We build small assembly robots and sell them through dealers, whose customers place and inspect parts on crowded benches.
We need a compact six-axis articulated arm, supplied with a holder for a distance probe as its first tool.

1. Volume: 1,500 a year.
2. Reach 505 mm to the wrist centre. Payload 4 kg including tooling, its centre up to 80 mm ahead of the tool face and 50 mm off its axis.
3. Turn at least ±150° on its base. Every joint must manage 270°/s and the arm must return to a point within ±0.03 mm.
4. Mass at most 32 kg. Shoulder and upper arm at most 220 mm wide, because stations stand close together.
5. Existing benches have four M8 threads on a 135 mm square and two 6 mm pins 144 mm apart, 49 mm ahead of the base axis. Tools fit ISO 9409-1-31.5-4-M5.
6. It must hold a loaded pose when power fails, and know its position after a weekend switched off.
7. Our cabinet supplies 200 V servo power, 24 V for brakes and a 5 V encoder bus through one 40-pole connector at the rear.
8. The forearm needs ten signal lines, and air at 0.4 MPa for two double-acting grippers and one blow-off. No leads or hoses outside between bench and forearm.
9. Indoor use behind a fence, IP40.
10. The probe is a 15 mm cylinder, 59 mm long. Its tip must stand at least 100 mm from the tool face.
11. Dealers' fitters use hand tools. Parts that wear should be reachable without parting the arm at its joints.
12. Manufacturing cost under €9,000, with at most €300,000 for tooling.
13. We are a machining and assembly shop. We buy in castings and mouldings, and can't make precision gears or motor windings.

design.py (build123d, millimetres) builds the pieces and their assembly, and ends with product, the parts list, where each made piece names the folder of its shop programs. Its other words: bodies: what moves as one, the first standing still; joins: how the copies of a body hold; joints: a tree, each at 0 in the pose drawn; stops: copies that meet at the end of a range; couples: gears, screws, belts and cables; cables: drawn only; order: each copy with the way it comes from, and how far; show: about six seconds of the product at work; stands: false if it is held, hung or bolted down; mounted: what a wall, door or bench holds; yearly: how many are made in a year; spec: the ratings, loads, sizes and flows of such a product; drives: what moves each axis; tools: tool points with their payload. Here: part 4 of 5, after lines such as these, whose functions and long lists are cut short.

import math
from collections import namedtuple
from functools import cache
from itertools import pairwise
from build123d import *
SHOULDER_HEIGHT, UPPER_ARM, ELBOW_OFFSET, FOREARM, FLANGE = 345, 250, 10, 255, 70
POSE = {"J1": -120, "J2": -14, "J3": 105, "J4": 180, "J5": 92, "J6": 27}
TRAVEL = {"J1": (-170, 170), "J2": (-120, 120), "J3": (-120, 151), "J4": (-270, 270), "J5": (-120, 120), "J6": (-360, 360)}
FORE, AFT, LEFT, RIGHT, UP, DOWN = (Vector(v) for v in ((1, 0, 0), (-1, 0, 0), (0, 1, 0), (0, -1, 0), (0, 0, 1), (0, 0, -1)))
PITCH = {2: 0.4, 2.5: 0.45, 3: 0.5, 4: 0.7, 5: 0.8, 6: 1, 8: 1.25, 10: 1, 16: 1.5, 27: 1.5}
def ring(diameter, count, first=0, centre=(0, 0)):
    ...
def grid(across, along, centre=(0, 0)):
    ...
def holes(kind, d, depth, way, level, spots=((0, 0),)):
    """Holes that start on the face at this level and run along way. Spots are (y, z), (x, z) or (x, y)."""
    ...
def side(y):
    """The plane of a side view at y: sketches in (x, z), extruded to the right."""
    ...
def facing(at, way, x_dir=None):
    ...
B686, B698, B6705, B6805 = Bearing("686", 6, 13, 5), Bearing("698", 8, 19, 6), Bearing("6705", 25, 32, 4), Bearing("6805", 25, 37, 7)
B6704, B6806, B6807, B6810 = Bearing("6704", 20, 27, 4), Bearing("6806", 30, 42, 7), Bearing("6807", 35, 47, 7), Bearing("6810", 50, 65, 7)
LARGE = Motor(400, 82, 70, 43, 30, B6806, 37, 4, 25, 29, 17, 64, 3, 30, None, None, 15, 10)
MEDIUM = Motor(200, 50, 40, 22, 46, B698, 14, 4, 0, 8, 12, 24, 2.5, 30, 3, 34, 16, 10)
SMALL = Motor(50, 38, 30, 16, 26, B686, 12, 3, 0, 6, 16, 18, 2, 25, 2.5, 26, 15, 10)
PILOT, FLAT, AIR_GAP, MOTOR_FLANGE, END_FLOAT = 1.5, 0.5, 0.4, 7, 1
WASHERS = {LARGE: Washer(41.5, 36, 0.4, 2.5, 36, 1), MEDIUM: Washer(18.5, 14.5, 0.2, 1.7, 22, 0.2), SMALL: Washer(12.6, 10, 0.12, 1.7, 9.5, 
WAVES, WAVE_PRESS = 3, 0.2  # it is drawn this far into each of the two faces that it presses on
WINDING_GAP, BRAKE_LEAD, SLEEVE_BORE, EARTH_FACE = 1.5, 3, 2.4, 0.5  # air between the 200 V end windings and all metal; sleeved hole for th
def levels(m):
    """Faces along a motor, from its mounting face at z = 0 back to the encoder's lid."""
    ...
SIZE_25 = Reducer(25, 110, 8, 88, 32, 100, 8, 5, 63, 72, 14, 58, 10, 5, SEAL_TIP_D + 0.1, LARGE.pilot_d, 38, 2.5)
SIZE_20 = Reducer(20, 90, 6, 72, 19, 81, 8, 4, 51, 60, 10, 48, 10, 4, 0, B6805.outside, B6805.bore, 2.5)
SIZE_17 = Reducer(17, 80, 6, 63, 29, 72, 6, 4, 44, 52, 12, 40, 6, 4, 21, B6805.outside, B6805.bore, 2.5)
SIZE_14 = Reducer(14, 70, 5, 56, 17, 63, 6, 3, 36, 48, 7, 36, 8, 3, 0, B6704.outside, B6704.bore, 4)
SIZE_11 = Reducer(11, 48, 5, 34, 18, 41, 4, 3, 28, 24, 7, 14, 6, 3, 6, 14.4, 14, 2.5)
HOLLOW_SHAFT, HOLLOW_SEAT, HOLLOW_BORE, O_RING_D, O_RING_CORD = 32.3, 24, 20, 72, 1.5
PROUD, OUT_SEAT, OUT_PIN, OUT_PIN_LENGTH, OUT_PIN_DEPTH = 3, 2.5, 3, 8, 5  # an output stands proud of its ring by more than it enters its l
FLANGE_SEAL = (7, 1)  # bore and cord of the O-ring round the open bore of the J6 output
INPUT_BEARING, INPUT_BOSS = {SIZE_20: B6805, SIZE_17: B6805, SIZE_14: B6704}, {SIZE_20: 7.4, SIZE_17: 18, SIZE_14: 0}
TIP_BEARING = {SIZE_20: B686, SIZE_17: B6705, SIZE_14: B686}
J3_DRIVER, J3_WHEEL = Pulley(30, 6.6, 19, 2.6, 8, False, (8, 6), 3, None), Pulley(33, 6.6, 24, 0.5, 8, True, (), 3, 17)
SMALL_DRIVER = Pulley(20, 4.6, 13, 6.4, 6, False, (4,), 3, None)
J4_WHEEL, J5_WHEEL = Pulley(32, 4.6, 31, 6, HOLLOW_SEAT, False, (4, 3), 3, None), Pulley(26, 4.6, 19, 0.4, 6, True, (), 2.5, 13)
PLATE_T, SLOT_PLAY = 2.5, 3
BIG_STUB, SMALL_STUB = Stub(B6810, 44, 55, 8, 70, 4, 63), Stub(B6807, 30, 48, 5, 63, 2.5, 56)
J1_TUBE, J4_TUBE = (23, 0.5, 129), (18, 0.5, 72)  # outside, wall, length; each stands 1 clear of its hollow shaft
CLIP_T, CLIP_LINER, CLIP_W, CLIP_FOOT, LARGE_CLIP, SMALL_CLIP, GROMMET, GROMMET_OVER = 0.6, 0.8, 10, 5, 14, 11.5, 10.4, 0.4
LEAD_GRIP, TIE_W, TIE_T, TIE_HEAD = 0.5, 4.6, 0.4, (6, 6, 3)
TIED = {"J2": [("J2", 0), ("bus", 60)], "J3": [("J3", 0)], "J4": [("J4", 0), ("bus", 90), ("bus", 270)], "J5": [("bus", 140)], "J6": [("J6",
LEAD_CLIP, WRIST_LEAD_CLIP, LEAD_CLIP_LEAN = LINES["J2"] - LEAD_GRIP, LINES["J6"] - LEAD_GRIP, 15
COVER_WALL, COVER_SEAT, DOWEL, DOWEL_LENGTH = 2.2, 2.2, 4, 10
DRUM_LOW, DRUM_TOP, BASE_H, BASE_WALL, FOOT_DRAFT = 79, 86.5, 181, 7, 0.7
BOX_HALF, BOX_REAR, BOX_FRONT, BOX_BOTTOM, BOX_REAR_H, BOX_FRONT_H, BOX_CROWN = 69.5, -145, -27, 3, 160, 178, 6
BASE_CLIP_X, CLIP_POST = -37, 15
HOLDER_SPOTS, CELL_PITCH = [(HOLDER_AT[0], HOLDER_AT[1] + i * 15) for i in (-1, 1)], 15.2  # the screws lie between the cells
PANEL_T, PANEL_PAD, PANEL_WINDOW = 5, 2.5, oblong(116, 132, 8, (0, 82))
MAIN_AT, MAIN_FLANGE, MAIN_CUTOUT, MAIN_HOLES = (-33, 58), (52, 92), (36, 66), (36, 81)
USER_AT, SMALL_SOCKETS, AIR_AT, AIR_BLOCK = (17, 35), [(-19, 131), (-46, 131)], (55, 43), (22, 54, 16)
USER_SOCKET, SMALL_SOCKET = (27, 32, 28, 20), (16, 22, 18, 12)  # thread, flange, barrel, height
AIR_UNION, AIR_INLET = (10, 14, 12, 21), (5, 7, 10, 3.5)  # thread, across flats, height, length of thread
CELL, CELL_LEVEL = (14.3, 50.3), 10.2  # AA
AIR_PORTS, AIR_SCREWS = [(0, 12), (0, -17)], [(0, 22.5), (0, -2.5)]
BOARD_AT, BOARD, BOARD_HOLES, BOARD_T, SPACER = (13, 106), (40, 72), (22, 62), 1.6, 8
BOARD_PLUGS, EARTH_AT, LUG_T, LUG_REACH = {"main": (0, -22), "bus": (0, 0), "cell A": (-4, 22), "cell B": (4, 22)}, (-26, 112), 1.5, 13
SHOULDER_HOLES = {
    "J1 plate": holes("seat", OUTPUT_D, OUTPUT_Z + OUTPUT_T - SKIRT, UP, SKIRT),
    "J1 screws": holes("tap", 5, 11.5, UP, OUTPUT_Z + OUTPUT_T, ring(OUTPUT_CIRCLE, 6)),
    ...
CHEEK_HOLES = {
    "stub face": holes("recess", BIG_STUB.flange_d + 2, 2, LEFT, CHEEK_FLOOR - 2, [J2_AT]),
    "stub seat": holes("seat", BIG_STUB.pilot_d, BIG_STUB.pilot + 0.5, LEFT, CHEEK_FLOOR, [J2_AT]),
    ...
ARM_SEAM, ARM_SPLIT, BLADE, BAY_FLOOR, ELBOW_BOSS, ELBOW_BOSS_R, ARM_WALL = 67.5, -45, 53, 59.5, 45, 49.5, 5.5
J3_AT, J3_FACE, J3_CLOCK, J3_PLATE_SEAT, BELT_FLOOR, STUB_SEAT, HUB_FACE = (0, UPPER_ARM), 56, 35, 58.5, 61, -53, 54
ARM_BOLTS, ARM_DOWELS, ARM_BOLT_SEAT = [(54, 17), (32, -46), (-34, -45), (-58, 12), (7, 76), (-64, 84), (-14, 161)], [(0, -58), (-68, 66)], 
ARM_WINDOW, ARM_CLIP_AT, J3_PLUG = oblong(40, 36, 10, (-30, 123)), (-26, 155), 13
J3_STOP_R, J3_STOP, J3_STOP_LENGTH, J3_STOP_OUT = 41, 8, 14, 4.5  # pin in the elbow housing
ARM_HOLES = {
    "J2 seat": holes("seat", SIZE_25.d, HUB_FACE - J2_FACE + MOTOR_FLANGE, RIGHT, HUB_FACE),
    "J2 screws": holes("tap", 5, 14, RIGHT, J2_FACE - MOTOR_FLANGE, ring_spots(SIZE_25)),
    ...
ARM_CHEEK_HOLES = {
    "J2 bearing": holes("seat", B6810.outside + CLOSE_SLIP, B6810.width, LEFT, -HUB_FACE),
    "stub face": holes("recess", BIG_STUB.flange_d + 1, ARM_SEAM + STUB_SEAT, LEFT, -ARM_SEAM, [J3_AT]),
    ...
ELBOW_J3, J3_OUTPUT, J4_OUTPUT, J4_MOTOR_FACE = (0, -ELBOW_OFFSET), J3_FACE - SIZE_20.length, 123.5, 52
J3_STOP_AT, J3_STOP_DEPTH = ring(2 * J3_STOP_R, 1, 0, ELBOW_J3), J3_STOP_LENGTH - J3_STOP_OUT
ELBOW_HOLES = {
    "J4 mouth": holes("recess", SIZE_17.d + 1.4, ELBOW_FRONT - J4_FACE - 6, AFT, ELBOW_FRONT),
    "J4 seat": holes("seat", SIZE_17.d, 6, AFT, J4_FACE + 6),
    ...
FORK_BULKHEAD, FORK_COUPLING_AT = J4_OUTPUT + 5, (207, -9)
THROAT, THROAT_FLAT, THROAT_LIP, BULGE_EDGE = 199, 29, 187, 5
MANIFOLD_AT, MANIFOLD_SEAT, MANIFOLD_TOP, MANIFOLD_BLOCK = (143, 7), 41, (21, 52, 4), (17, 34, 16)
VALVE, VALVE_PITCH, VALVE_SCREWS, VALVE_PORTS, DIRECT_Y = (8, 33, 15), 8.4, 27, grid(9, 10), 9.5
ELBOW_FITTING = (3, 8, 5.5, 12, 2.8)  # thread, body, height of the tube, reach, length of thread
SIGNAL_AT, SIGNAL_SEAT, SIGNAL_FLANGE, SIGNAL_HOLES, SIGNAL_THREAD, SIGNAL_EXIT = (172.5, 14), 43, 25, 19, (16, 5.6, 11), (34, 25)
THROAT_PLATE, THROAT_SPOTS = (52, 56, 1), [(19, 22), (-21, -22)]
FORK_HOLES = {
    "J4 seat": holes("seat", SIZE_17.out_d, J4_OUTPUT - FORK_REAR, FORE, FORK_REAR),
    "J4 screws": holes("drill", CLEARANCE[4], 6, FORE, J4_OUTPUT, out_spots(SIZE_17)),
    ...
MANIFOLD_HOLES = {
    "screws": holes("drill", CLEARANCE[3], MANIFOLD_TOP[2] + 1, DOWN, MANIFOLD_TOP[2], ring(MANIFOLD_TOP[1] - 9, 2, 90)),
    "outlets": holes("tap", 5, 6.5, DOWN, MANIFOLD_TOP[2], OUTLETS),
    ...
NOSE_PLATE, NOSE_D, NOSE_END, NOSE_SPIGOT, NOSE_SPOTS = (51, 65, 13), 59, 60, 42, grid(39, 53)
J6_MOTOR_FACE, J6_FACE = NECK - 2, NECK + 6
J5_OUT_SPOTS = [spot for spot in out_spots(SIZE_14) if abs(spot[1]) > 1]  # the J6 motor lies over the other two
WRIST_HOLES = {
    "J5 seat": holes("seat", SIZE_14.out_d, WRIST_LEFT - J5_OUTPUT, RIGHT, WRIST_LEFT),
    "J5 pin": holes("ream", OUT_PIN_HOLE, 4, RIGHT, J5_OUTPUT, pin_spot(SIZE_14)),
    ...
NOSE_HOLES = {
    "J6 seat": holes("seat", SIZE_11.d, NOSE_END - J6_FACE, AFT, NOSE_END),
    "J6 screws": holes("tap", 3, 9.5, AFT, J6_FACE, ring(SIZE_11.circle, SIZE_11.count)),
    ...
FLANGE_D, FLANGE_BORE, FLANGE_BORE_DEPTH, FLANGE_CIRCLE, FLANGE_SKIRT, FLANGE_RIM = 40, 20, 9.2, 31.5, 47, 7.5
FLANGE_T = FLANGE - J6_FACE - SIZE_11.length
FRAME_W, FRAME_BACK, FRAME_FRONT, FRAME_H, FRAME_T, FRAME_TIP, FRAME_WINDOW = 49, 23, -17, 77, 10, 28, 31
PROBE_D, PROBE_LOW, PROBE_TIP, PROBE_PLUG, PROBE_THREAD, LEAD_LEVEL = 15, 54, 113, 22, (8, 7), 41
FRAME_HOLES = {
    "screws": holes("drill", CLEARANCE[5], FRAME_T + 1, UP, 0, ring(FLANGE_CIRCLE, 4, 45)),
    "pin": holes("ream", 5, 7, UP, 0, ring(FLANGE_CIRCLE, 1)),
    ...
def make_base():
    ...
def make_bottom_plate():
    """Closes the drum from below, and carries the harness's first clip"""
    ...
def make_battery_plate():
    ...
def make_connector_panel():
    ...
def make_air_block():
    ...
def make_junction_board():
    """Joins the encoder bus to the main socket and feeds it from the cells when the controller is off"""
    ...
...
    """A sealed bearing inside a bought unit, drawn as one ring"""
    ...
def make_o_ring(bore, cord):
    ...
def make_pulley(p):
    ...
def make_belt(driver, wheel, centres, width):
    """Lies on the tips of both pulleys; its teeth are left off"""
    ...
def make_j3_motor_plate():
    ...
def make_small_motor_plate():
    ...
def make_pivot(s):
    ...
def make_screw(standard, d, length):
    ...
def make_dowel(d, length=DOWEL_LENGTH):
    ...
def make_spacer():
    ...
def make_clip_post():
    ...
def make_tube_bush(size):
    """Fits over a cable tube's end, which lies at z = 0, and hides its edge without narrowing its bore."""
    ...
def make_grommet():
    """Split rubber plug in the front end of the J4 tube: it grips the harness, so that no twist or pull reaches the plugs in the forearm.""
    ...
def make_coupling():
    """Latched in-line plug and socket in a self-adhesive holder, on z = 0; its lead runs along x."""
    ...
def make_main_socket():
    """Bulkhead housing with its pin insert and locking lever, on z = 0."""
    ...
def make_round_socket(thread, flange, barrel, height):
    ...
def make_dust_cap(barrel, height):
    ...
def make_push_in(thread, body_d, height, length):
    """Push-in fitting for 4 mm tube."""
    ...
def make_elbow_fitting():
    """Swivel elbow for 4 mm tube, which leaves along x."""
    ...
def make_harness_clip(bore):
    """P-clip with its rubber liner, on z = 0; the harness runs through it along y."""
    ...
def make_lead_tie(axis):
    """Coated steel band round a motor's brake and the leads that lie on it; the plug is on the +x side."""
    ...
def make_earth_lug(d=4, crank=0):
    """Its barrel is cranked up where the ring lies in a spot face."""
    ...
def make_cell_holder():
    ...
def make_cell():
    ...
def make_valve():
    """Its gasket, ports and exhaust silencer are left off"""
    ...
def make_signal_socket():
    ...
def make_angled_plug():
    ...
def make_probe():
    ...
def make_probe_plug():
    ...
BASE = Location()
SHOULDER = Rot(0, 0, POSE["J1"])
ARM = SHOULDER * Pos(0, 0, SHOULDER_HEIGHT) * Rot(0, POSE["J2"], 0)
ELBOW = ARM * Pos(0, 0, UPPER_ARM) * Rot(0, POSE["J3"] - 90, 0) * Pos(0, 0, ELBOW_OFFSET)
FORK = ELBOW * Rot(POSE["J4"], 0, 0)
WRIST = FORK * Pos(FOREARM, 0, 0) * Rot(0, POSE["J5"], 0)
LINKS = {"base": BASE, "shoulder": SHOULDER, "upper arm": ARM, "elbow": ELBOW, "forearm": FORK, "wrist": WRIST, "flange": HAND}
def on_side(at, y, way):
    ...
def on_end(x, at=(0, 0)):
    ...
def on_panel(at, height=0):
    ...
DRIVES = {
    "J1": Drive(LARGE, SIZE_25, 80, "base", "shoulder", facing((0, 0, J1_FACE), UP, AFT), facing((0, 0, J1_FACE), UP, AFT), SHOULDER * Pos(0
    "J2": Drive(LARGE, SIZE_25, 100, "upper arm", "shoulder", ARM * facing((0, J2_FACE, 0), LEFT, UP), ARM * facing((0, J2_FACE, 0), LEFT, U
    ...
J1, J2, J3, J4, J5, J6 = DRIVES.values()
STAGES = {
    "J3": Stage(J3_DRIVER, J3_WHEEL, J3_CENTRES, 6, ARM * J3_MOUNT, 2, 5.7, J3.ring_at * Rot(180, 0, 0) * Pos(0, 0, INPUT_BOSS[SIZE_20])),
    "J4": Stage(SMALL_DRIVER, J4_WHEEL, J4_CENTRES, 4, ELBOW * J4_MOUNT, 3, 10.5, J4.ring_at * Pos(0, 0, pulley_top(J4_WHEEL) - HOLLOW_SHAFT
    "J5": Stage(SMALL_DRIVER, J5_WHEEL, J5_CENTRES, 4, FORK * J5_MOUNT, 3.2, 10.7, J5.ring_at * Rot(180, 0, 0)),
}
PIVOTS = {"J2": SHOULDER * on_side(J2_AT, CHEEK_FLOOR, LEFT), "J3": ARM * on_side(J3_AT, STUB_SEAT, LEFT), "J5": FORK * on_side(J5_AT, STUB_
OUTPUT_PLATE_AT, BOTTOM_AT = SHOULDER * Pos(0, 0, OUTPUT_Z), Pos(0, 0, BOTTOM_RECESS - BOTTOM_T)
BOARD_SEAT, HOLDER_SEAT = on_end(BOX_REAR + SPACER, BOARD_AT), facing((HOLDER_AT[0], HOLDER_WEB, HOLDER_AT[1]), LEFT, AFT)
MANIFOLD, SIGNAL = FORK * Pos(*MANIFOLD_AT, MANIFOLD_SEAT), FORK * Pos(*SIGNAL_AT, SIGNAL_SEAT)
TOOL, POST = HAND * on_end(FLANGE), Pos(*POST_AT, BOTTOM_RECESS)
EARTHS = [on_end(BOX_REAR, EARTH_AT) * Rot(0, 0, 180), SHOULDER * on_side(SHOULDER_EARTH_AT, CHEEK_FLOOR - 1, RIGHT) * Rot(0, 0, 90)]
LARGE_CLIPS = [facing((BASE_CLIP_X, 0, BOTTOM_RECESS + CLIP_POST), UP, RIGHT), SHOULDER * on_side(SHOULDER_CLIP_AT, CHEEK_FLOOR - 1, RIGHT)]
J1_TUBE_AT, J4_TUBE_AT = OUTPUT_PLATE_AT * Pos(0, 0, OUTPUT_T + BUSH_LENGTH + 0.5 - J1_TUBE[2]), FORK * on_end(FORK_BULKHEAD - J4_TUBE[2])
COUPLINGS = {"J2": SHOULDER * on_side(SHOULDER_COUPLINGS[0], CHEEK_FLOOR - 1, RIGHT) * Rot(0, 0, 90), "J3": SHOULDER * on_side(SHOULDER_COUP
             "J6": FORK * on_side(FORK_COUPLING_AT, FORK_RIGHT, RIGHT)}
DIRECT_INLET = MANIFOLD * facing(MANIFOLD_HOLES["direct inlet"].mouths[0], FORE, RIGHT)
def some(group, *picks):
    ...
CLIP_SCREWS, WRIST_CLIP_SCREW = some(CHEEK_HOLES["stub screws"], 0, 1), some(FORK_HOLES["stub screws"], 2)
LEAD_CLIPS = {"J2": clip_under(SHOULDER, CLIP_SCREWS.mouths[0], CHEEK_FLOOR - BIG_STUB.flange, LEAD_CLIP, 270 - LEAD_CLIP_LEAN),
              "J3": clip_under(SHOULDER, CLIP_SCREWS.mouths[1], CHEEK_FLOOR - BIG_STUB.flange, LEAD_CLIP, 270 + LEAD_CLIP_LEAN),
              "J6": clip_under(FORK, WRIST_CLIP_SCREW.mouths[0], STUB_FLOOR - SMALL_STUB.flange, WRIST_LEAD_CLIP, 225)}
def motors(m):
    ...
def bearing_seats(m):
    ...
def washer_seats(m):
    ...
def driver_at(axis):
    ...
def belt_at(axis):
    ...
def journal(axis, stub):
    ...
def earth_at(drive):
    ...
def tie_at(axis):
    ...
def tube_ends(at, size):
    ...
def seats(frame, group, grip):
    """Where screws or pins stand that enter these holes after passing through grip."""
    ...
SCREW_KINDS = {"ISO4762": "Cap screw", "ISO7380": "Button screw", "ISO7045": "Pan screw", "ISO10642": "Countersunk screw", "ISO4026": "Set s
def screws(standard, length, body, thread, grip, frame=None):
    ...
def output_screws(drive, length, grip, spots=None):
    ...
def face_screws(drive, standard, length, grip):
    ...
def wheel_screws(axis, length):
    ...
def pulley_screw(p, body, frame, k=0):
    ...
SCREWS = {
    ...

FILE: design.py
    "shoulder clip": screws("ISO7045", 6, "shoulder", CHEEK_HOLES["clip"], 2 * CLIP_T),
    "shoulder earth": screws("ISO7380", 6, "shoulder", CHEEK_HOLES["earth"], LUG_T),
    "arm clip": screws("ISO7045", 6, "upper arm", ARM_CHEEK_HOLES["clip"], 2 * CLIP_T),
    "round cover": screws("ISO7045", 8, "shoulder", SHOULDER_HOLES["cover screws"], COVER_SEAT),
    "shoulder cover": screws("ISO7045", 8, "shoulder", CHEEK_HOLES["cover screws"], COVER_SEAT),
    "J3 ring": screws("ISO4762", 10, "upper arm", J3_RING_THREADS, BELT_FLOOR - J3_FACE, J3.ring_at),
    "J3 face": face_screws(J3, "ISO7380", 8, PLATE_T),
    "J3 plate": screws("ISO7380", 8, "upper arm", ARM_HOLES["motor plate"], PLATE_T),
    "J3 driver": pulley_screw(J3_DRIVER, "J3 rotor", driver_at("J3")),
    "J3 driver lock": pulley_screw(J3_DRIVER, "J3 rotor", driver_at("J3"), 1),
    "J3 wheel": wheel_screws("J3", 10),
    "J3 output": output_screws(J3, 12, 5),
    "arm cheek": screws("ISO4762", 12, "upper arm", ARM_HOLES["cheek bolts"], ARM_SPLIT - ARM_BOLT_SEAT),
    "J3 pivot": screws("ISO4762", 10, "upper arm", ARM_CHEEK_HOLES["stub screws"], BIG_STUB.flange),
    "belt cover": screws("ISO7045", 8, "upper arm", ARM_HOLES["cover screws"], COVER_SEAT),
    "harness cover": screws("ISO7045", 8, "upper arm", ARM_CHEEK_HOLES["cover screws"], COVER_SEAT),
    "J4 ring": screws("ISO4762", 16, "elbow", ELBOW_HOLES["J4 screws"], SIZE_17.flange),
    "J4 face": face_screws(J4, "ISO7380", 8, PLATE_T),
    "J4 plate": screws("ISO4762", 10, "elbow", ELBOW_HOLES["motor plate"], PLATE_T),
    "J4 driver": pulley_screw(SMALL_DRIVER, "J4 rotor", driver_at("J4")),
    "J4 wheel": pulley_screw(J4_WHEEL, "J4 input", STAGES["J4"].wheel_at),
    "J4 wheel lock": pulley_screw(J4_WHEEL, "J4 input", STAGES["J4"].wheel_at, 1),
    "J4 output": output_screws(J4, 12, FORK_BULKHEAD - J4_OUTPUT),
    "rear cover": screws("ISO7045", 8, "elbow", ELBOW_HOLES["rear screws"], COVER_SEAT),
    "belly cover": screws("ISO7045", 8, "elbow", ELBOW_HOLES["belly screws"], COVER_SEAT),
    "throat plate": screws("ISO7380", 6, "forearm", FORK_HOLES["throat screws"], THROAT_PLATE[2]),
    "J5 ring": screws("ISO4762", 12, "forearm", FORK_HOLES["J5 screws"], SIZE_14.flange),
    "J5 face": face_screws(J5, "ISO7380", 8, PLATE_T),
    "J5 plate": screws("ISO7380", 8, "forearm", FORK_HOLES["motor plate"], PLATE_T),
    "J5 driver": pulley_screw(SMALL_DRIVER, "J5 rotor", driver_at("J5")),
    "J5 wheel": wheel_screws("J5", 8),
    "J5 output": output_screws(J5, 8, 3, J5_OUT_SPOTS),
    "J5 pivot": screws("ISO7380", 8, "forearm", some(FORK_HOLES["stub screws"], 0, 1, 3), SMALL_STUB.flange),
    "wrist lead clip": screws("ISO7380", 8, "forearm", WRIST_CLIP_SCREW, SMALL_STUB.flange + 2 * CLIP_T),
    "manifold": screws("ISO7380", 10, "forearm", FORK_HOLES["manifold"], MANIFOLD_TOP[2]),
    "valves": screws("ISO4762", 20, "forearm", MANIFOLD_HOLES["valve screws"], VALVE[2], MANIFOLD),
    "outlet plugs": screws("ISO4026", 5, "forearm", MANIFOLD_HOLES["outlets"], 0, MANIFOLD),
    "signal socket": screws("ISO4762", 8, "forearm", FORK_HOLES["signal screws"], 2.5),
    "left forearm cover": screws("ISO7045", 8, "forearm", FORK_HOLES["left cover"], COVER_SEAT),
    "right forearm cover": screws("ISO7045", 8, "forearm", FORK_HOLES["right cover"], COVER_SEAT),
    "J6 face": face_screws(J6, "ISO4762", 10, J6_FACE - 3 - J6_MOTOR_FACE),
    "J6 hub": screws("ISO4762", 6, "J6 rotor", END_THREAD, hub_end(SIZE_11) - J6_SHAFT_END, J6.motor_at),
    "J6 housing": screws("ISO4762", 20, "wrist", WRIST_HOLES["nose screws"], NOSE_PLATE[2]),
    "J6 ring": screws("ISO4762", 10, "wrist", NOSE_HOLES["J6 screws"], SIZE_11.flange),
    "J6 output": output_screws(J6, 8, FLANGE_T - FLANGE_BORE_DEPTH),

    "wrist cap": screws("ISO7045", 8, "wrist", WRIST_HOLES["cap screws"], COVER_SEAT),
    "tool frame": screws("ISO4762", 16, "flange", holes("tap", 5, 0, DOWN, 0, ring(FLANGE_CIRCLE, 4, 45)), FRAME_T, TOOL),
    "probe": screws("ISO4026", 8, "flange", FRAME_HOLES["set screw"], 8 + FRAME_FRONT + PROBE_D / 2, TOOL),
}


def screw_places(*size):
    return [at for s in SCREWS.values() if s[:3] == size for at in s.places]


def screw_name(s):
    return f"{SCREW_KINDS[s.standard]} M{s.d:g}x{s.length}"


def screw_copies(group):
    """The names of one group's screws; each size is numbered through in the order of the table."""
    s, before = SCREWS[group], list(SCREWS.values())[:list(SCREWS).index(group)]
    first = sum(len(other.places) for other in before if other[:3] == s[:3])
    return [f"{screw_name(s)}-{first + k + 1}" for k in range(len(s.places))]


if __name__ == "__main__":
    assembly = Compound(children=[
        BASE * make_base(),  # Base-1
        BOTTOM_AT * make_bottom_plate(),  # Bottom plate-1
        Location(side(BOX_HALF)) * make_battery_plate(),  # Battery plate-1
        BASE * make_connector_panel(),  # Connector panel-1
        on_panel(AIR_AT) * make_air_block(),  # Air block-1
        BOARD_SEAT * make_junction_board(),  # Junction board-1
        OUTPUT_PLATE_AT * make_j1_output_plate(),  # J1 output plate-1
        J1_TUBE_AT * make_cable_tube(J1_TUBE),  # J1 cable tube-1
        SHOULDER * make_shoulder(),  # Shoulder-1
        SHOULDER * make_shoulder_cheek(),  # Shoulder cheek-1
        SHOULDER * make_round_cover(),  # Round cover-1
        SHOULDER * make_shoulder_cover(),  # Shoulder cover-1
        ARM * make_upper_arm(),  # Upper arm-1
        ARM * make_arm_cheek(),  # Arm cheek-1
        ARM * make_belt_cover(),  # Belt cover-1
        ARM * make_harness_cover(),  # Harness cover-1
        ELBOW * make_elbow_housing(),  # Elbow housing-1
        ELBOW * make_elbow_rear_cover(),  # Elbow rear cover-1
        ELBOW * make_elbow_belly_cover(),  # Elbow belly cover-1
        FORK * make_forearm(),  # Forearm-1
        J4_TUBE_AT * make_cable_tube(J4_TUBE),  # J4 cable tube-1
        FORK * on_end(THROAT) * make_throat_plate(),  # Throat plate-1
        MANIFOLD * make_valve_manifold(),  # Valve manifold-1
        FORK * make_left_forearm_cover(),  # Left forearm cover-1
        FORK * make_right_forearm_cover(),  # Right forearm cover-1
        WRIST * make_wrist_body(),  # Wrist body-1
        WRIST * make_wrist_cap(),  # Wrist cap-1
        WRIST * make_j6_housing(),  # J6 housing-1
        TOOL * Pos(0, 0, -FLANGE_T) * make_tool_flange(),  # Tool flange-1
        TOOL * make_tool_frame(),  # Tool frame-1
        *[PIVOTS[axis] * make_pivot(BIG_STUB) for axis in ("J2", "J3")],  # Large pivot
        PIVOTS["J5"] * make_pivot(SMALL_STUB),  # Small pivot-1
        *[journal(axis, BIG_STUB) * make_inner_ring(B6810) for axis in ("J2", "J3")],  # 6810 inner ring
        *[journal(axis, BIG_STUB) * make_outer_ring(B6810) for axis in ("J2", "J3")],  # 6810 outer ring
        journal("J5", SMALL_STUB) * make_inner_ring(B6807),  # 6807 inner ring-1
        journal("J5", SMALL_STUB) * make_outer_ring(B6807),  # 6807 outer ring-1
        *[at * make_motor_housing(LARGE) for at in motors(LARGE)],  # Large motor housing
        *[at * make_stator(LARGE) for at in motors(LARGE)],  # Large stator
        *[at * make_motor_shaft(LARGE) for at in motors(LARGE)],  # Large motor shaft
        *[at * make_rotor(LARGE) for at in motors(LARGE)],  # Large rotor
        *[at * make_end_bell(LARGE) for at in motors(LARGE)],  # Large end bell
        *[at * make_wave_washer(LARGE) for at in washer_seats(LARGE)],  # Large wave washer
        *[at * Pos(lead_way(LARGE), 0) * make_lead_sleeve(LARGE) for at in motors(LARGE)],  # Large lead sleeve
        *[at * make_brake(LARGE) for at in motors(LARGE)],  # Large brake
        *[at * make_brake_disc(LARGE) for at in motors(LARGE)],  # Large brake disc
        *[at * make_encoder(LARGE) for at in motors(LARGE)],  # Large encoder
        *[at * make_encoder_disc(LARGE) for at in motors(LARGE)],  # Large encoder disc
        *[at * make_motor_plug(LARGE) for at in motors(LARGE)],  # Large motor plug
        *[at * Pos(0, 0, PILOT - LARGE.seal_w) * make_lip_seal(LARGE) for at in motors(LARGE)],  # Large lip seal
        *[at * make_inner_ring(B6806) for at in bearing_seats(LARGE)],  # 6806 inner ring
        *[at * make_outer_ring(B6806) for at in bearing_seats(LARGE)],  # 6806 outer ring
        *[at * make_motor_housing(MEDIUM) for at in motors(MEDIUM)],  # Medium motor housing
        *[at * make_stator(MEDIUM) for at in motors(MEDIUM)],  # Medium stator
        *[at * make_motor_shaft(MEDIUM) for at in motors(MEDIUM)],  # Medium motor shaft
        *[at * make_rotor(MEDIUM) for at in motors(MEDIUM)],  # Medium rotor
        *[at * make_end_bell(MEDIUM) for at in motors(MEDIUM)],  # Medium end bell
        *[at * make_wave_washer(MEDIUM) for at in washer_seats(MEDIUM)],  # Medium wave washer
        *[at * Pos(lead_way(MEDIUM), 0) * make_lead_sleeve(MEDIUM) for at in motors(MEDIUM)],  # Medium lead sleeve
        *[at * make_brake(MEDIUM) for at in motors(MEDIUM)],  # Medium brake
        *[at * make_brake_disc(MEDIUM) for at in motors(MEDIUM)],  # Medium brake disc
        *[at * make_encoder(MEDIUM) for at in motors(MEDIUM)],  # Medium encoder
        *[at * make_encoder_disc(MEDIUM) for at in motors(MEDIUM)],  # Medium encoder disc
        *[at * make_motor_plug(MEDIUM) for at in motors(MEDIUM)],  # Medium motor plug
        *[at * Pos(0, 0, PILOT - MEDIUM.seal_w) * make_lip_seal(MEDIUM) for at in motors(MEDIUM)],  # Medium lip seal
        *[at * make_inner_ring(B698) for at in bearing_seats(MEDIUM)],  # 698 inner ring
        *[at * make_outer_ring(B698) for at in bearing_seats(MEDIUM)],  # 698 outer ring
        *[at * make_motor_housing(SMALL) for at in motors(SMALL)],  # Small motor housing
        *[at * make_stator(SMALL) for at in motors(SMALL)],  # Small stator
        *[at * make_motor_shaft(SMALL) for at in motors(SMALL)],  # Small motor shaft
        *[at * make_rotor(SMALL) for at in motors(SMALL)],  # Small rotor
        *[at * make_end_bell(SMALL) for at in motors(SMALL)],  # Small end bell
        *[at * make_wave_washer(SMALL) for at in washer_seats(SMALL)],  # Small wave washer
        *[at * Pos(lead_way(SMALL), 0) * make_lead_sleeve(SMALL) for at in motors(SMALL)],  # Small lead sleeve
        *[at * make_brake(SMALL) for at in motors(SMALL)],  # Small brake
        *[at * make_brake_disc(SMALL) for at in motors(SMALL)],  # Small brake disc
        *[at * make_encoder(SMALL) for at in motors(SMALL)],  # Small encoder
        *[at * make_encoder_disc(SMALL) for at in motors(SMALL)],  # Small encoder disc
        *[at * make_motor_plug(SMALL) for at in motors(SMALL)],  # Small motor plug
        *[at * Pos(0, 0, PILOT - SMALL.seal_w) * make_lip_seal(SMALL) for at in motors(SMALL)],  # Small lip seal
        *[at * make_inner_ring(B686) for at in bearing_seats(SMALL)],  # 686 inner ring
        *[at * make_outer_ring(B686) for at in bearing_seats(SMALL)],  # 686 outer ring
        J1.ring_at * make_reducer_ring(SIZE_25),  # J1 circular spline-1
        J1.output_at * make_flexspline(SIZE_25),  # J1 flexspline-1
        J1.motor_at * make_wave_generator(SIZE_25),  # J1 wave generator-1
        J2.ring_at * make_reducer_ring(SIZE_25),  # J2 circular spline-1
        J2.output_at * make_flexspline(SIZE_25),  # J2 flexspline-1
        J2.motor_at * make_wave_generator(SIZE_25),  # J2 wave generator-1
        J3.ring_at * make_reducer_ring(SIZE_20),  # J3 circular spline-1
        J3.output_at * make_flexspline(SIZE_20),  # J3 flexspline-1
        J3.ring_at * make_wave_generator(SIZE_20),  # J3 wave generator-1
        J3.ring_at * Pos(0, 0, -INPUT_BOSS[SIZE_20]) * make_unit_bearing(INPUT_BEARING[SIZE_20]),  # J3 input bearing-1
        J3.output_at * Pos(0, 0, tip_level(SIZE_20)) * make_unit_bearing(TIP_BEARING[SIZE_20]),  # J3 tip bearing-1
        J4.ring_at * make_reducer_ring(SIZE_17),  # J4 circular spline-1
        J4.output_at * make_flexspline(SIZE_17),  # J4 flexspline-1
        J4.ring_at * make_wave_generator(SIZE_17),  # J4 wave generator-1
        J4.ring_at * Pos(0, 0, -INPUT_BOSS[SIZE_17]) * make_unit_bearing(INPUT_BEARING[SIZE_17]),  # J4 input bearing-1
        J4.output_at * Pos(0, 0, tip_level(SIZE_17)) * make_unit_bearing(TIP_BEARING[SIZE_17]),  # J4 tip bearing-1
        J5.ring_at * make_reducer_ring(SIZE_14),  # J5 circular spline-1
        J5.output_at * make_flexspline(SIZE_14),  # J5 flexspline-1
        J5.ring_at * make_wave_generator(SIZE_14),  # J5 wave generator-1
        J5.ring_at * Pos(0, 0, -INPUT_BOSS[SIZE_14]) * make_unit_bearing(INPUT_BEARING[SIZE_14]),  # J5 input bearing-1
        J5.output_at * Pos(0, 0, tip_level(SIZE_14)) * make_unit_bearing(TIP_BEARING[SIZE_14]),  # J5 tip bearing-1
        J6.ring_at * make_reducer_ring(SIZE_11),  # J6 circular spline-1
        J6.output_at * make_flexspline(SIZE_11),  # J6 flexspline-1
        J6.motor_at * Pos(0, 0, J6_FACE - J6_MOTOR_FACE) * make_wave_generator(SIZE_11),  # J6 wave generator-1
        *[at * Pos(0, 0, 0.6) * make_o_ring(O_RING_D, O_RING_CORD) for at in motors(LARGE)],  # O-ring
        TOOL * Pos(0, 0, SEAL_RECESS / 2 - FLANGE_T) * make_o_ring(*FLANGE_SEAL),  # Flange O-ring-1
        J2.motor_at * make_shaft_cap(),  # Shaft cap-1
        *[earth_at(drive) * make_earth_lug(3, EARTH_FACE + 0.1) for drive in DRIVES.values()],  # Motor earth lug
        *[at * make_coupling() for at in COUPLINGS.values()],  # Lead coupling
        STAGES["J3"].plate_at * make_j3_motor_plate(),  # J3 motor plate-1
        *[STAGES[axis].plate_at * make_small_motor_plate() for axis in ("J4", "J5")],  # Small motor plate
        driver_at("J3") * make_pulley(J3_DRIVER),  # J3 motor pulley-1
        *[driver_at(axis) * make_pulley(SMALL_DRIVER) for axis in ("J4", "J5")],  # Small motor pulley
        STAGES["J3"].wheel_at * make_pulley(J3_WHEEL),  # J3 input pulley-1
        STAGES["J4"].wheel_at * make_pulley(J4_WHEEL),  # J4 input pulley-1
        STAGES["J5"].wheel_at * make_pulley(J5_WHEEL),  # J5 input pulley-1
        belt_at("J3") * make_belt(*STAGES["J3"][:4]),  # J3 belt-1
        belt_at("J4") * make_belt(*STAGES["J4"][:4]),  # J4 belt-1
        belt_at("J5") * make_belt(*STAGES["J5"][:4]),  # J5 belt-1
        on_panel(MAIN_AT) * make_main_socket(),  # Main socket-1
        on_panel(USER_AT) * make_round_socket(*USER_SOCKET),  # User socket-1
        on_panel(USER_AT) * make_dust_cap(*USER_SOCKET[2:]),  # Dust cap-1
        *[on_panel(at) * make_round_socket(*SMALL_SOCKET) for at in SMALL_SOCKETS],  # Service socket
        *[on_panel(at) * make_dust_cap(*SMALL_SOCKET[2:]) for at in SMALL_SOCKETS],  # Service cap
        *[on_panel(AIR_AT, AIR_BLOCK[2]) * Pos(*at) * make_push_in(*AIR_UNION) for at in AIR_PORTS],  # Air union
        *[BOARD_SEAT * Pos(*at, -SPACER) * make_spacer() for at in grid(*BOARD_HOLES)],  # Spacer
        *[at * make_earth_lug() for at in EARTHS],  # Earth lug
        *[at * make_tube_bush(J1_TUBE) for at in tube_ends(J1_TUBE_AT, J1_TUBE)],  # J1 tube bush
        tube_ends(J4_TUBE_AT, J4_TUBE)[0] * make_tube_bush(J4_TUBE),  # J4 tube bush-1
        tube_ends(J4_TUBE_AT, J4_TUBE)[1] * make_grommet(),  # J4 grommet-1
        POST * make_clip_post(),  # Clip post-1
        *[at * make_harness_clip(LARGE_CLIP) for at in LARGE_CLIPS],  # Large harness clip
        ARM * on_side(ARM_CLIP_AT, 1 - BAY_FLOOR, RIGHT) * Rot(0, 0, 180) * make_harness_clip(SMALL_CLIP),  # Small harness clip-1
        *[LEAD_CLIPS[axis] * make_harness_clip(LEAD_CLIP) for axis in ("J2", "J3")],  # Lead clip
        LEAD_CLIPS["J6"] * make_harness_clip(WRIST_LEAD_CLIP),  # Wrist lead clip-1
        tie_at("J2") * make_lead_tie("J2"),  # J2 lead tie-1
        tie_at("J3") * make_lead_tie("J3"),  # J3 lead tie-1
        tie_at("J4") * make_lead_tie("J4"),  # J4 lead tie-1
        tie_at("J5") * make_lead_tie("J5"),  # J5 lead tie-1
        tie_at("J6") * make_lead_tie("J6"),  # J6 lead tie-1
        HOLDER_SEAT * make_cell_holder(),  # Cell holder-1
        *[HOLDER_SEAT * facing((sign * CELL_PITCH / 2, sign * CELL[1] / 2, CELL_LEVEL), (0, -sign, 0)) * make_cell() for sign in (1, -1)],  # Cell
        *[MANIFOLD * Rot(0, 0, turn) * Pos(VALVE_PITCH / 2, 0, -MANIFOLD_BLOCK[2]) * make_valve() for turn in (0, 180)],  # Solenoid valve
        seats(MANIFOLD, MANIFOLD_HOLES["inlet"], 0)[0] * make_push_in(*AIR_INLET),  # Air inlet-1
        DIRECT_INLET * make_elbow_fitting(),  # Air elbow-1
        SIGNAL * make_signal_socket(),  # Signal socket-1
        SIGNAL * make_angled_plug(),  # Angled plug-1
        TOOL * make_probe(),  # Probe-1
        TOOL * make_probe_plug(),  # Probe plug-1
        *[at * make_dowel(DOWEL) for at in seats(SHOULDER, SHOULDER_HOLES["cheek dowels"], -6) + seats(ARM, ARM_HOLES["cheek dowels"], -6)],  # Dowel
        TOOL * Pos(FLANGE_CIRCLE / 2, 0, -DOWEL_LENGTH / 2) * make_dowel(5),  # Tool dowel-1
        *[seats(d.output_at, output_pin_hole(d.reducer), -OUT_PIN_DEPTH)[0] * make_dowel(OUT_PIN, OUT_PIN_LENGTH) for d in DRIVES.values()],  # Output pin
        seats(ELBOW, ELBOW_HOLES["J3 stop"], -J3_STOP_DEPTH)[0] * make_dowel(J3_STOP, J3_STOP_LENGTH),  # J3 stop pin-1
        *[at * make_screw("ISO4762", 2, 6) for at in screw_places("ISO4762", 2, 6)],  # Cap screw M2x6
        *[at * make_screw("ISO4762", 2, 20) for at in screw_places("ISO4762", 2, 20)],  # Cap screw M2x20
        *[at * make_screw("ISO4762", 2, 25) for at in screw_places("ISO4762", 2, 25)],  # Cap screw M2x25
        *[at * make_screw("ISO4762", 2.5, 6) for at in screw_places("ISO4762", 2.5, 6)],  # Cap screw M2.5x6
        *[at * make_screw("ISO4762", 2.5, 8) for at in screw_places("ISO4762", 2.5, 8)],  # Cap screw M2.5x8
        *[at * make_screw("ISO4762", 2.5, 10) for at in screw_places("ISO4762", 2.5, 10)],  # Cap screw M2.5x10
        *[at * make_screw("ISO4762", 2.5, 30) for at in screw_places("ISO4762", 2.5, 30)],  # Cap screw M2.5x30
        *[at * make_screw("ISO4762", 3, 8) for at in screw_places("ISO4762", 3, 8)],  # Cap screw M3x8
        *[at * make_screw("ISO4762", 3, 10) for at in screw_places("ISO4762", 3, 10)],  # Cap screw M3x10
        *[at * make_screw("ISO4762", 3, 12) for at in screw_places("ISO4762", 3, 12)],  # Cap screw M3x12
        *[at * make_screw("ISO4762", 3, 20) for at in screw_places("ISO4762", 3, 20)],  # Cap screw M3x20
        *[at * make_screw("ISO4762", 3, 30) for at in screw_places("ISO4762", 3, 30)],  # Cap screw M3x30
        *[at * make_screw("ISO4762", 4, 10) for at in screw_places("ISO4762", 4, 10)],  # Cap screw M4x10
        *[at * make_screw("ISO4762", 4, 12) for at in screw_places("ISO4762", 4, 12)],  # Cap screw M4x12
        *[at * make_screw("ISO4762", 4, 16) for at in screw_places("ISO4762", 4, 16)],  # Cap screw M4x16
        *[at * make_screw("ISO4762", 4, 20) for at in screw_places("ISO4762", 4, 20)],  # Cap screw M4x20
        *[at * make_screw("ISO4762", 5, 12) for at in screw_places("ISO4762", 5, 12)],  # Cap screw M5x12
        *[at * make_screw("ISO4762", 5, 16) for at in screw_places("ISO4762", 5, 16)],  # Cap screw M5x16
        *[at * make_screw("ISO4762", 5, 20) for at in screw_places("ISO4762", 5, 20)],  # Cap screw M5x20
        *[at * make_screw("ISO4762", 5, 25) for at in screw_places("ISO4762", 5, 25)],  # Cap screw M5x25
        *[at * make_screw("ISO4762", 6, 20) for at in screw_places("ISO4762", 6, 20)],  # Cap screw M6x20
        *[at * make_screw("ISO4762", 8, 12) for at in screw_places("ISO4762", 8, 12)],  # Cap screw M8x12
        *[at * make_screw("ISO7380", 2.5, 8) for at in screw_places("ISO7380", 2.5, 8)],  # Button screw M2.5x8
        *[at * make_screw("ISO7380", 3, 5) for at in screw_places("ISO7380", 3, 5)],  # Button screw M3x5
        *[at * make_screw("ISO7380", 3, 6) for at in screw_places("ISO7380", 3, 6)],  # Button screw M3x6
        *[at * make_screw("ISO7380", 3, 8) for at in screw_places("ISO7380", 3, 8)],  # Button screw M3x8
        *[at * make_screw("ISO7380", 3, 10) for at in screw_places("ISO7380", 3, 10)],  # Button screw M3x10
        *[at * make_screw("ISO7380", 4, 6) for at in screw_places("ISO7380", 4, 6)],  # Button screw M4x6
        *[at * make_screw("ISO7380", 4, 8) for at in screw_places("ISO7380", 4, 8)],  # Button screw M4x8
        *[at * make_screw("ISO7380", 4, 12) for at in screw_places("ISO7380", 4, 12)],  # Button screw M4x12
        *[at * make_screw("ISO7045", 2.5, 6) for at in screw_places("ISO7045", 2.5, 6)],  # Pan screw M2.5x6
        *[at * make_screw("ISO7045", 3, 6) for at in screw_places("ISO7045", 3, 6)],  # Pan screw M3x6
        *[at * make_screw("ISO7045", 3, 8) for at in screw_places("ISO7045", 3, 8)],  # Pan screw M3x8
        *[at * make_screw("ISO10642", 3, 8) for at in screw_places("ISO10642", 3, 8)],  # Countersunk screw M3x8
        *[at * make_screw("ISO10642", 3, 10) for at in screw_places("ISO10642", 3, 10)],  # Countersunk screw M3x10
        *[at * make_screw("ISO4026", 3, 3) for at in screw_places("ISO4026", 3, 3)],  # Set screw M3x3
        *[at * make_screw("ISO4026", 3, 4) for at in screw_places("ISO4026", 3, 4)],  # Set screw M3x4
        *[at * make_screw("ISO4026", 3, 6) for at in screw_places("ISO4026", 3, 6)],  # Set screw M3x6
        *[at * make_screw("ISO4026", 3, 8) for at in screw_places("ISO4026", 3, 8)],  # Set screw M3x8
        *[at * make_screw("ISO4026", 4, 8) for at in screw_places("ISO4026", 4, 8)],  # Set screw M4x8
        *[at * make_screw("ISO4026", 5, 5) for at in screw_places("ISO4026", 5, 5)],  # Set screw M5x5
    ])

# ================================================================ the product
SIZES = {LARGE: "Large", MEDIUM: "Medium", SMALL: "Small"}
WHITE, CREAM, BLACK, STEEL, ALU = "#f4f4f0 paint", "#efe9d2 plastic", "#1c1c1f paint", "steel", "aluminium"
CAST, BAR, SHEET, RESIN, TOUGH = "aluminium A356", "aluminium 6061-T6", "steel DC01", "PC-ABS", "steel C45"
MADE = {
    **{name: (CAST, WHITE) for name in ("Base", "Shoulder", "Shoulder cheek", "Upper arm", "Arm cheek", "Elbow housing", "Forearm")},
    **{name: (RESIN, CREAM) for name in ("Round cover", "Shoulder cover", "Belt cover", "Harness cover", "Left forearm cover", "Right forearm cover", "Elbow rear cover", "Elbow belly cover")},
    **{name: (BAR, ALU) for name in ("Air block", "Valve manifold", "Tool frame", "J3 motor pulley", "Small motor pulley", "J3 input pulley", "J4 input pulley", "J5 input pulley")},
    **{name: (SHEET, "zinc steel") for name in ("Bottom plate", "J3 motor plate", "Small motor plate")},
    **{name: (TOUGH, "blackened steel") for name in ("J1 output plate", "Large pivot", "Small pivot", "Tool flange")},
    **{name: ("stainless steel 304", "stainless steel") for name in ("J1 cable tube", "J4 cable tube")},
    **{f"{size} {part}": (BAR, ALU) for size in SIZES.values() for part in ("motor housing", "end bell")},
    **{f"{size} motor shaft": (TOUGH, STEEL) for size in SIZES.values()},
    "Battery plate": (SHEET, WHITE), "Throat plate": (SHEET, WHITE), "Connector panel": (BAR, WHITE),
    "Wrist body": (CAST, BLACK), "J6 housing": (BAR, BLACK), "Wrist cap": (RESIN, "#1c1c1f plastic"), "Junction board": ("FR4", "green plastic"),
}

def bought(name, grams, material="steel", finish=None, threads=()):
    return {"bought": name, "grams": grams, "material": material, "finish": finish or material, **({"threads": list(threads)} if threads else {})}


def thread(male, d, start, end, pitch=None):
    return {"male": male, "d": d, "pitch": pitch or PITCH[d], "from": list(start), "to": list(end)}


def tapped(group):
    return [thread(False, group.d, mouth, mouth + group.way * group.depth) for mouth in group.mouths]


def motor_parts(m, stator, rotor, brake, encoder, torque):
    size, held, sensed = SIZES[m], f"spring-applied brake 24 V {torque} N m, {m.d} across", f"multi-turn absolute encoder 20 bit 5 V with backup input and low-voltage alarm, {m.d} across"
    motor, w = f"frameless AC servo motor 200 V {m.watts} W, {m.stator_d} x {m.stack}", WASHERS[m]
    preload = f"wave washer for a {m.bearing.name} bearing, {w.outside} x {w.inside} x {w.thickness}, {WAVES} waves, free height {w.free}, {w.newtons} N at {END_FLOAT}"
    return {f"{size} stator": bought(motor, stator, finish="copper"), f"{size} rotor": bought(motor, rotor),
            f"{size} brake": bought(held, brake, finish="zinc steel", threads=tapped(encoder_threads(m))), f"{size} brake disc": bought(held, brake // 8),
            f"{size} encoder": bought(sensed, encoder, "aluminium", "#8a1c18 paint"), f"{size} encoder disc": bought(sensed, encoder // 5),
            f"{size} motor plug": bought(f"keyed six-pole motor plug and socket 250 V 10 A, for a {m.d} housing", 4, "PBT-GF30", "black plastic"),
            f"{size} lead sleeve": bought(f"silicone sleeving {BRAKE_LEAD} x {SLEEVE_BORE}, cut to {levels(m).spigot - levels(m).bell:g}", 0.1, "silicone", "white rubber"),
            f"{size} wave washer": {**bought(preload, w.grams, "spring steel", "blackened steel"), "flexible": True},
            f"{size} lip seal": bought(f"lip seal NBR {m.bearing.bore} x {m.seal_d} x {m.seal_w}", 1, "rubber NBR", "black rubber"),
            **{f"{m.bearing.name} {part} ring": {"bought": f"BEARING {m.bearing.name}"} for part in ("inner", "outer") if not m.hollow}}


def reducer_parts(axis, ring_g, output_g, input_g, *bearings_g):
    g = DRIVES[axis].reducer
    kind = "flat " if g in WHEEL_ON else "hollow " if g.out_bore > 10 else ""
    unit = f"{kind}strain wave reducer size {g.size}, ratio {DRIVES[axis].ratio}, with crossed-roller bearing and seals" + ", input shaft on its own bearings" * (axis in STAGES)
    hub = tapped(wheel_threads(g)) if g in WHEEL_ON else ()
    return {f"{axis} circular spline": bought(unit, ring_g, threads=tapped(J3_RING_THREADS) if g is SIZE_20 else ()),
            f"{axis} flexspline": bought(unit, output_g, threads=tapped(output_threads(g))),
            f"{axis} wave generator": bought(unit, input_g, threads=hub),
            **{f"{axis} {name} bearing": bought(unit, grams) for name, grams in zip(("input", "tip"), bearings_g)}}


def socket_thread(size):
    return [thread(True, size[0], (0, 0, 0), (0, 0, -PANEL_T - 5))]


PIECES = {
    **{name: {"folder": name.lower().replace(" ", "_"), "material": material, "finish": finish} for name, (material, finish) in MADE.items()},
    **{screw_name(s): {"bought": f"{s.standard} M{s.d:g}x{s.length}", "finish": "blackened steel" if s.standard == "ISO4762" else "stainless steel"} for s in SCREWS.values()},
    **motor_parts(LARGE, 520, 150, 440, 70, 2), **motor_parts(MEDIUM, 290, 88, 190, 30, 0.8), **motor_parts(SMALL, 85, 22, 100, 16, 0.3),
    **reducer_parts("J1", 790, 420, 180), **reducer_parts("J2", 790, 420, 180), **reducer_parts("J3", 360, 225, 105, 22, 3),
    **reducer_parts("J4", 410, 160, 115, 22, 7), **reducer_parts("J5", 190, 110, 40, 6, 3), **reducer_parts("J6", 84, 30, 18),
    **{f"{b.name} {part} ring": bought(f"sealed ball bearing {b.name}, {b.bore} x {b.outside} x {b.width}", grams * (1 + (part == "outer"))) for b, grams in ((B6810, 22), (B6807, 12), (B6806, 9)) for part in ("inner", "outer")},
    **{f"{axis} belt": bought(f"timing belt S3M {length} x {STAGES[axis].width}", length // 40, "rubber", "black rubber") for axis, length in (("J3", 345), ("J4", 138), ("J5", 234))},
    "O-ring": {"bought": f"ORING {O_RING_D}x{O_RING_CORD}"},
    "Flange O-ring": {"bought": "ORING {}x{}".format(*FLANGE_SEAL)},
    "Dowel": {"bought": f"ISO2338 {DOWEL}x{DOWEL_LENGTH}"},
    "Tool dowel": {"bought": f"ISO2338 5x{DOWEL_LENGTH}"},
    "Output pin": {"bought": f"ISO2338 {OUT_PIN}x{OUT_PIN_LENGTH}"},
    "J3 stop pin": {"bought": f"ISO2338 {J3_STOP}x{J3_STOP_LENGTH}"},
    "Cell": bought("primary lithium cell ER14505, 3.6 V 2.4 Ah, size AA", 18, "steel", "#5a3a8c plastic"),
    "Shaft cap": bought(f"nylon blanking plug for a hole of {2 * hub_radius(LARGE) + 1:g}", 2, "PA6", "black plastic"),
    "Lead coupling": bought("keyed six-pole in-line plug and socket 250 V 10 A, latching, in a self-adhesive holder", 4, "PBT-GF30", "black plastic"),
    "J4 grommet": bought(f"split rubber grommet {GROMMET} x {J4_TUBE[0] - 2 * J4_TUBE[1] + GROMMET_OVER:g}, for a bore of {J4_TUBE[0] - 2 * J4_TUBE[1]:g}, gripping 11", 2, "rubber NBR", "black rubber"),
    "Motor earth lug": bought("crimp ring terminal M3, 0.5 mm2, with captive toothed washer", 1, "copper"),
    "Service cap": bought(f"push-on dust cap {SMALL_SOCKET[2]}", 2, "TPE", "black plastic"),
    **{f"{size} harness clip": bought(f"rubber-lined P-clip {bore} for M3", 3, "stainless steel", "black rubber") for size, bore in (("Large", LARGE_CLIP), ("Small", SMALL_CLIP))},
    **{name: bought(f"rubber-lined P-clip {bore} for M3", 2, "stainless steel", "black rubber") for name, bore in (("Lead clip", LEAD_CLIP), ("Wrist lead clip", WRIST_LEAD_CLIP))},
    **{f"{axis} lead tie": bought(f"polyester-coated stainless cable tie {TIE_W} x {length}, ball lock", length // 100 + 1, "stainless steel", "black plastic")
       for axis, length in (("J2", 360), ("J3", 250), ("J4", 200), ("J5", 200), ("J6", 200))},
    **{f"{axis} tube bush": bought(f"nylon end bush for a tube of {d}", 1, "PA6", "black plastic") for axis, (d, _, _) in (("J1", J1_TUBE), ("J4", J4_TUBE))},
    "Clip post": bought(f"hexagon spacer M3 x {CLIP_POST}, threaded through", 3, "brass", threads=[thread(False, 3, (0, 0, 0), (0, 0, CLIP_POST))]),
    "Earth lug": bought("crimp ring terminal M4, 1.5 mm2, with captive toothed washer", 1, "copper"),
    "Cell holder": bought("holder for two AA cells with separate contacts and a keyed two-core lead from each", 9, "PP", "black plastic"),
    "Main socket": bought("40-pole bulkhead socket 250 V 10 A with earth contact and locking lever", 210, "aluminium", "#9a9da0 paint"),
    "User socket": bought("round panel socket, 17 poles, M27", 35, "aluminium", threads=socket_thread(USER_SOCKET)),
    "Dust cap": bought("push-on dust cap 28", 5, "TPE", "#c0281e plastic"),
    "Service socket": bought("round panel socket, 8 poles, M16", 12, "PBT-GF30", "black plastic", socket_thread(SMALL_SOCKET)),
    "Air union": bought("push-in bulkhead union M10 x 1 for 4 mm tube", 12, "brass", "chrome", [thread(True, AIR_UNION[0], (0, 0, 0), (0, 0, -AIR_UNION[3]))]),
    "Air inlet": bought("push-in fitting M5 for 4 mm tube", 3, "brass", "chrome", [thread(True, AIR_INLET[0], (0, 0, 0), (0, 0, -AIR_INLET[3]))]),
    "Air elbow": bought("push-in swivel elbow M3 for 4 mm tube", 3, "brass", "chrome", [thread(True, ELBOW_FITTING[0], (0, 0, 0), (0, 0, -ELBOW_FITTING[4]))]),
    "Spacer": bought("hexagon spacer M2.5 x 8, male and female", 1, "brass", threads=[thread(True, 2.5, (0, 0, 0), (0, 0, -3.5)), thread(False, 2.5, (0, 0, SPACER), (0, 0, SPACER - 6))]),
    "Solenoid valve": bought("5/2 double-solenoid valve 24 V 0.5 W, 5 bar, with gasket and exhaust silencer", 12, "PBT-GF30", "#d8d8d4 plastic"),
    "Signal socket": bought("flanged socket, 10 poles, M16 x 1", 12, "zinc", "black plastic", [thread(True, SIGNAL_THREAD[0], (0, 0, 3), (0, 0, SIGNAL_THREAD[2]), 1)]),
    "Angled plug": bought("angled plug, 10 poles, with coupling nut M16 x 1", 25, "PBT-GF30", "black plastic", [thread(False, SIGNAL_THREAD[0], (0, 0, SIGNAL_THREAD[1]), (0, 0, SIGNAL_THREAD[2]), 1)]),
    "Probe": bought("cylindrical distance probe 24 V, 15 across", 45, "stainless steel", threads=[thread(True, PROBE_THREAD[0], (0, 0, PROBE_LOW), (0, 0, PROBE_LOW - PROBE_THREAD[1]), 1)]),
    "Probe plug": bought("angled sensor plug, 4 poles, with coupling nut M8 x 1", 10, "brass", "chrome", [thread(False, PROBE_THREAD[0], (0, 0, PROBE_LOW), (0, 0, PROBE_LOW - PROBE_THREAD[1] - 1), 1)]),
}


def one(*names):
    return [f"{name}-1" for name in names]


def several(name, count):
    return [f"{name}-{k + 1}" for k in range(count)]


def nth(axis):
    """Which motor of its size this axis has, from 0."""
    return [a for a, drive in DRIVES.items() if drive.motor is DRIVES[axis].motor].index(axis)


def part_of(axis, name):
    return f"{SIZES[DRIVES[axis].motor]} {name}-{nth(axis) + 1}"


def rings(axis, which):
    return [f"{DRIVES[axis].motor.bearing.name} {which} ring-{2 * nth(axis) + k}" for k in (1, 2)]


def stage_part(axis, name):
    return f"J3 {name}-1" if axis == "J3" else part_of(axis, name)


def unit(axis):
    return one(f"{axis} circular spline", f"{axis} flexspline", f"{axis} wave generator")


def unit_bearings(axis):
    return one(f"{axis} input bearing", f"{axis} tip bearing") if DRIVES[axis].reducer in INPUT_BEARING else []


def per_axis(axis, name):
    return f"{name}-{list(DRIVES).index(axis) + 1}"


def input_body(axis):
    return f"{axis} input" if axis in STAGES else f"{axis} rotor"


BODIES = {
    "base": [],
    "shoulder": [*one("Shoulder", "Shoulder cheek", "Round cover", "Shoulder cover", "J1 output plate", "J1 cable tube", "Large pivot", "6810 inner ring"),
                 "Large harness clip-2", "Earth lug-2", *several("J1 tube bush", 2), *several("Dowel", 2), *several("Lead coupling", 2), *several("Lead clip", 2)],
    "upper arm": [*one("Upper arm", "Arm cheek", "Belt cover", "Harness cover", "6810 outer ring", "Small harness clip", "Shaft cap", "J2 lead tie", "J3 lead tie"),
                  "Large pivot-2", "6810 inner ring-2", "O-ring-2", "Dowel-3", "Dowel-4"],
    "elbow": [*one("Elbow housing", "Elbow rear cover", "Elbow belly cover", "J3 stop pin", "J4 lead tie"), "6810 outer ring-2"],
    "forearm": [*one("Forearm", "J4 cable tube", "Throat plate", "Valve manifold", "Left forearm cover", "Right forearm cover", "Small pivot", "6807 inner ring", "Signal socket", "Angled plug"),
                *one("Air inlet", "Air elbow", "J4 tube bush", "J4 grommet", "Wrist lead clip", "J5 lead tie"), *several("Solenoid valve", 2), "Lead coupling-3"],
    "wrist": one("Wrist body", "Wrist cap", "J6 housing", "6807 outer ring", "J6 lead tie"),
    "flange": one("Tool flange", "Flange O-ring", "Tool frame", "Tool dowel", "Probe", "Probe plug"),
}
# Glue is retaining compound: a grade that lets go at the bearings, one that conducts heat at the stators, a high-strength one at pins and wave generators
# A flat carries the torque of each wave generator, brake and encoder
# The faces between J6 motor, housing and reducer keep their grease in by liquid gasket, which is not listed
# The cheeks' and the tool's dowels are m6 in H7 and shut in by blind holes, the motors' inner rings sit k5 on ground seats, and the lip seals' own oversize is left off
JOINS = [["J1 cable tube-1", "J1 output plate-1", "glue"], ["J4 cable tube-1", "Forearm-1", "glue"], ["Dust cap-1", "User socket-1", "press"], ["Tool dowel-1", "Tool flange-1", "press"],
         *([f"{axis} tube bush-{k}", f"{axis} cable tube-1", "glue"] for axis, k in (("J1", 1), ("J1", 2), ("J4", 1))), ["J4 grommet-1", "J4 cable tube-1", "press"],
         *([f"Service cap-{k}", f"Service socket-{k}", "press"] for k in (1, 2)), ["Shaft cap-1", "Large encoder-2", "press"], ["J3 stop pin-1", "Elbow housing-1", "press"],
         *([f"Lead coupling-{k + 1}", link, "glue"] for k, link in enumerate(one("Shoulder cheek", "Shoulder cheek", "Forearm"))),
         *([f"Output pin-{k + 1}", link, "glue"] for k, link in enumerate(one("J1 output plate", "Shoulder", "Elbow housing", "Forearm", "Wrist body", "Tool flange"))),
         ["6807 inner ring-1", "Small pivot-1", "glue"], *([f"6810 inner ring-{k}", f"Large pivot-{k}", "glue"] for k in (1, 2)),
         ["6810 outer ring-1", "Arm cheek-1", "glue"], ["6810 outer ring-2", "Elbow housing-1", "glue"], ["6807 outer ring-1", "Wrist body-1", "glue"],
         *([f"Cell-{k}", "Cell holder-1", "snap"] for k in (1, 2)), *([f"Dowel-{k}", "Shoulder-1" if k < 3 else "Upper arm-1", "press"] for k in (1, 2, 3, 4))]
for axis, drive in DRIVES.items():
    housing, shaft = part_of(axis, "motor housing"), part_of(axis, "motor shaft")
    BODIES[drive.carrier] += [*(part_of(axis, name) for name in ("motor housing", "stator", "end bell", "wave washer", "lead sleeve", "brake", "encoder", "motor plug", "lip seal")), *rings(axis, "outer"),
                              per_axis(axis, "Motor earth lug"), unit(axis)[0], *unit_bearings(axis)[:1]]
    BODIES[drive.driven] += [unit(axis)[1], per_axis(axis, "Output pin"), *unit_bearings(axis)[1:]]
    BODIES[f"{axis} rotor"] = [*(part_of(axis, name) for name in ("motor shaft", "rotor", "brake disc", "encoder disc")), *rings(axis, "inner")]
    BODIES.setdefault(input_body(axis), []).append(unit(axis)[2])
    JOINS += [*([part_of(axis, name), housing, "glue"] for name in ("stator", "motor plug")), *([part_of(axis, name), shaft, "glue"] for name in ("rotor", "brake disc", "encoder disc")),
              [part_of(axis, "lip seal"), housing, "press"], [part_of(axis, "lead sleeve"), part_of(axis, "end bell"), "glue"], [rings(axis, "outer")[0], housing, "glue"], *([copy, shaft, "press"] for copy in rings(axis, "inner"))]
    if drive.motor is LARGE:
        JOINS.append([unit(axis)[2], shaft, "glue"])
    if axis in TIED:
        JOINS.append([f"{axis} lead tie-1", part_of(axis, "brake"), "tie"])
    if axis in STAGES:
        BODIES[drive.carrier] += [stage_part(axis, "motor plate"), f"{axis} belt-1"]
        BODIES[f"{axis} rotor"].append(stage_part(axis, "motor pulley"))
        BODIES[f"{axis} input"].append(f"{axis} input pulley-1")
for group, s in SCREWS.items():
    BODIES[s.body] += screw_copies(group)


def point(frame, *at):
    return [round(c, 3) for c in (frame * Pos(*at)).position]


def heading(frame, way):
    return [round(c, 6) for c in (frame * Pos(way)).position - frame.position]


def hinge(name, on, moves, frame, way=UP, **more):
    return {"name": name, "type": "hinge", "on": on, "moves": moves, "at": point(frame, 0, 0, 0), "axis": heading(frame, way), **more}


# After a flat battery or a new belt or motor, J1, J2, J3 and J5 are set again against their hard stops, whose angles are recorded at calibration (J5's is the J6 housing
# on the fork's throat); J4 by a gauge bar between the accessory threads of elbow and forearm, and J6 by one from the flange's pin hole to the flats of its housing
# Each range is that of its axis alone. The controller keeps the links off each other and off the floor, and narrows J5 and J6 while the probe and its lead are on
JOINTS, COUPLES = [], []
for (axis, drive), (on, moves), way in zip(DRIVES.items(), pairwise(LINKS), (UP, LEFT, LEFT, FORE, LEFT, FORE)):
    centre = LINKS[moves] * Pos(0, 0, {"J1": BASE_H, "J3": -ELBOW_OFFSET}.get(axis, 0)) * Pos({"J4": J4_OUTPUT, "J6": J6_FACE}.get(axis, 0), 0, 0)
    JOINTS += [hinge(axis, on, moves, centre, way, range=[end - POSE[axis] for end in TRAVEL[axis]]), hinge(f"{axis} rotor", drive.carrier, f"{axis} rotor", drive.motor_at)]
    # The flexspline turns against the wave generator; at J2 it is the ring that moves
    COUPLES.append({"follows": input_body(axis), "drive": axis, "ratio": drive.ratio * (1 if axis == "J2" else -1), "between": unit(axis)[:0:-1], "unit": True})
    if axis in STAGES:
        JOINTS.append(hinge(f"{axis} input", drive.carrier, f"{axis} input", drive.ring_at, UP if axis == "J4" else DOWN))
        COUPLES.append({"follows": f"{axis} rotor", "drive": f"{axis} input", "between": [stage_part(axis, "motor pulley"), f"{axis} input pulley-1"], "belt": f"{axis} belt-1"})
# N m rated and peak at the joint, the lower of what the reducer bears and what the motor gives through it at 70%, and degrees a second
# The flat units at J3 and J5 stand at their limits for mean torque and for starting and stopping
RATINGS = {"J1": (63, 137, 425), "J2": (67, 157, 340), "J3": (33, 51, 386), "J4": (8.9, 26, 425), "J5": (7.7, 16, 327), "J6": (3.5, 8.3, 680)}


# ---------------------------------------------------------------- order of assembly
def put(copies, frame=BASE, way=UP, travel=0):
    copies = [copies] if isinstance(copies, str) else list(copies)
    return {"put": copies, **({"from": heading(frame, way), "travel": travel} if travel else {})}


def drive_in(*groups):
    return [put(screw_copies(group), SCREWS[group].places[0], UP, SCREWS[group].length + 2) for group in groups]


def aside(name, steps, frame, way, travel):
    return [{"group": name, "steps": steps}, put(f"@{name}", frame, way, travel)]
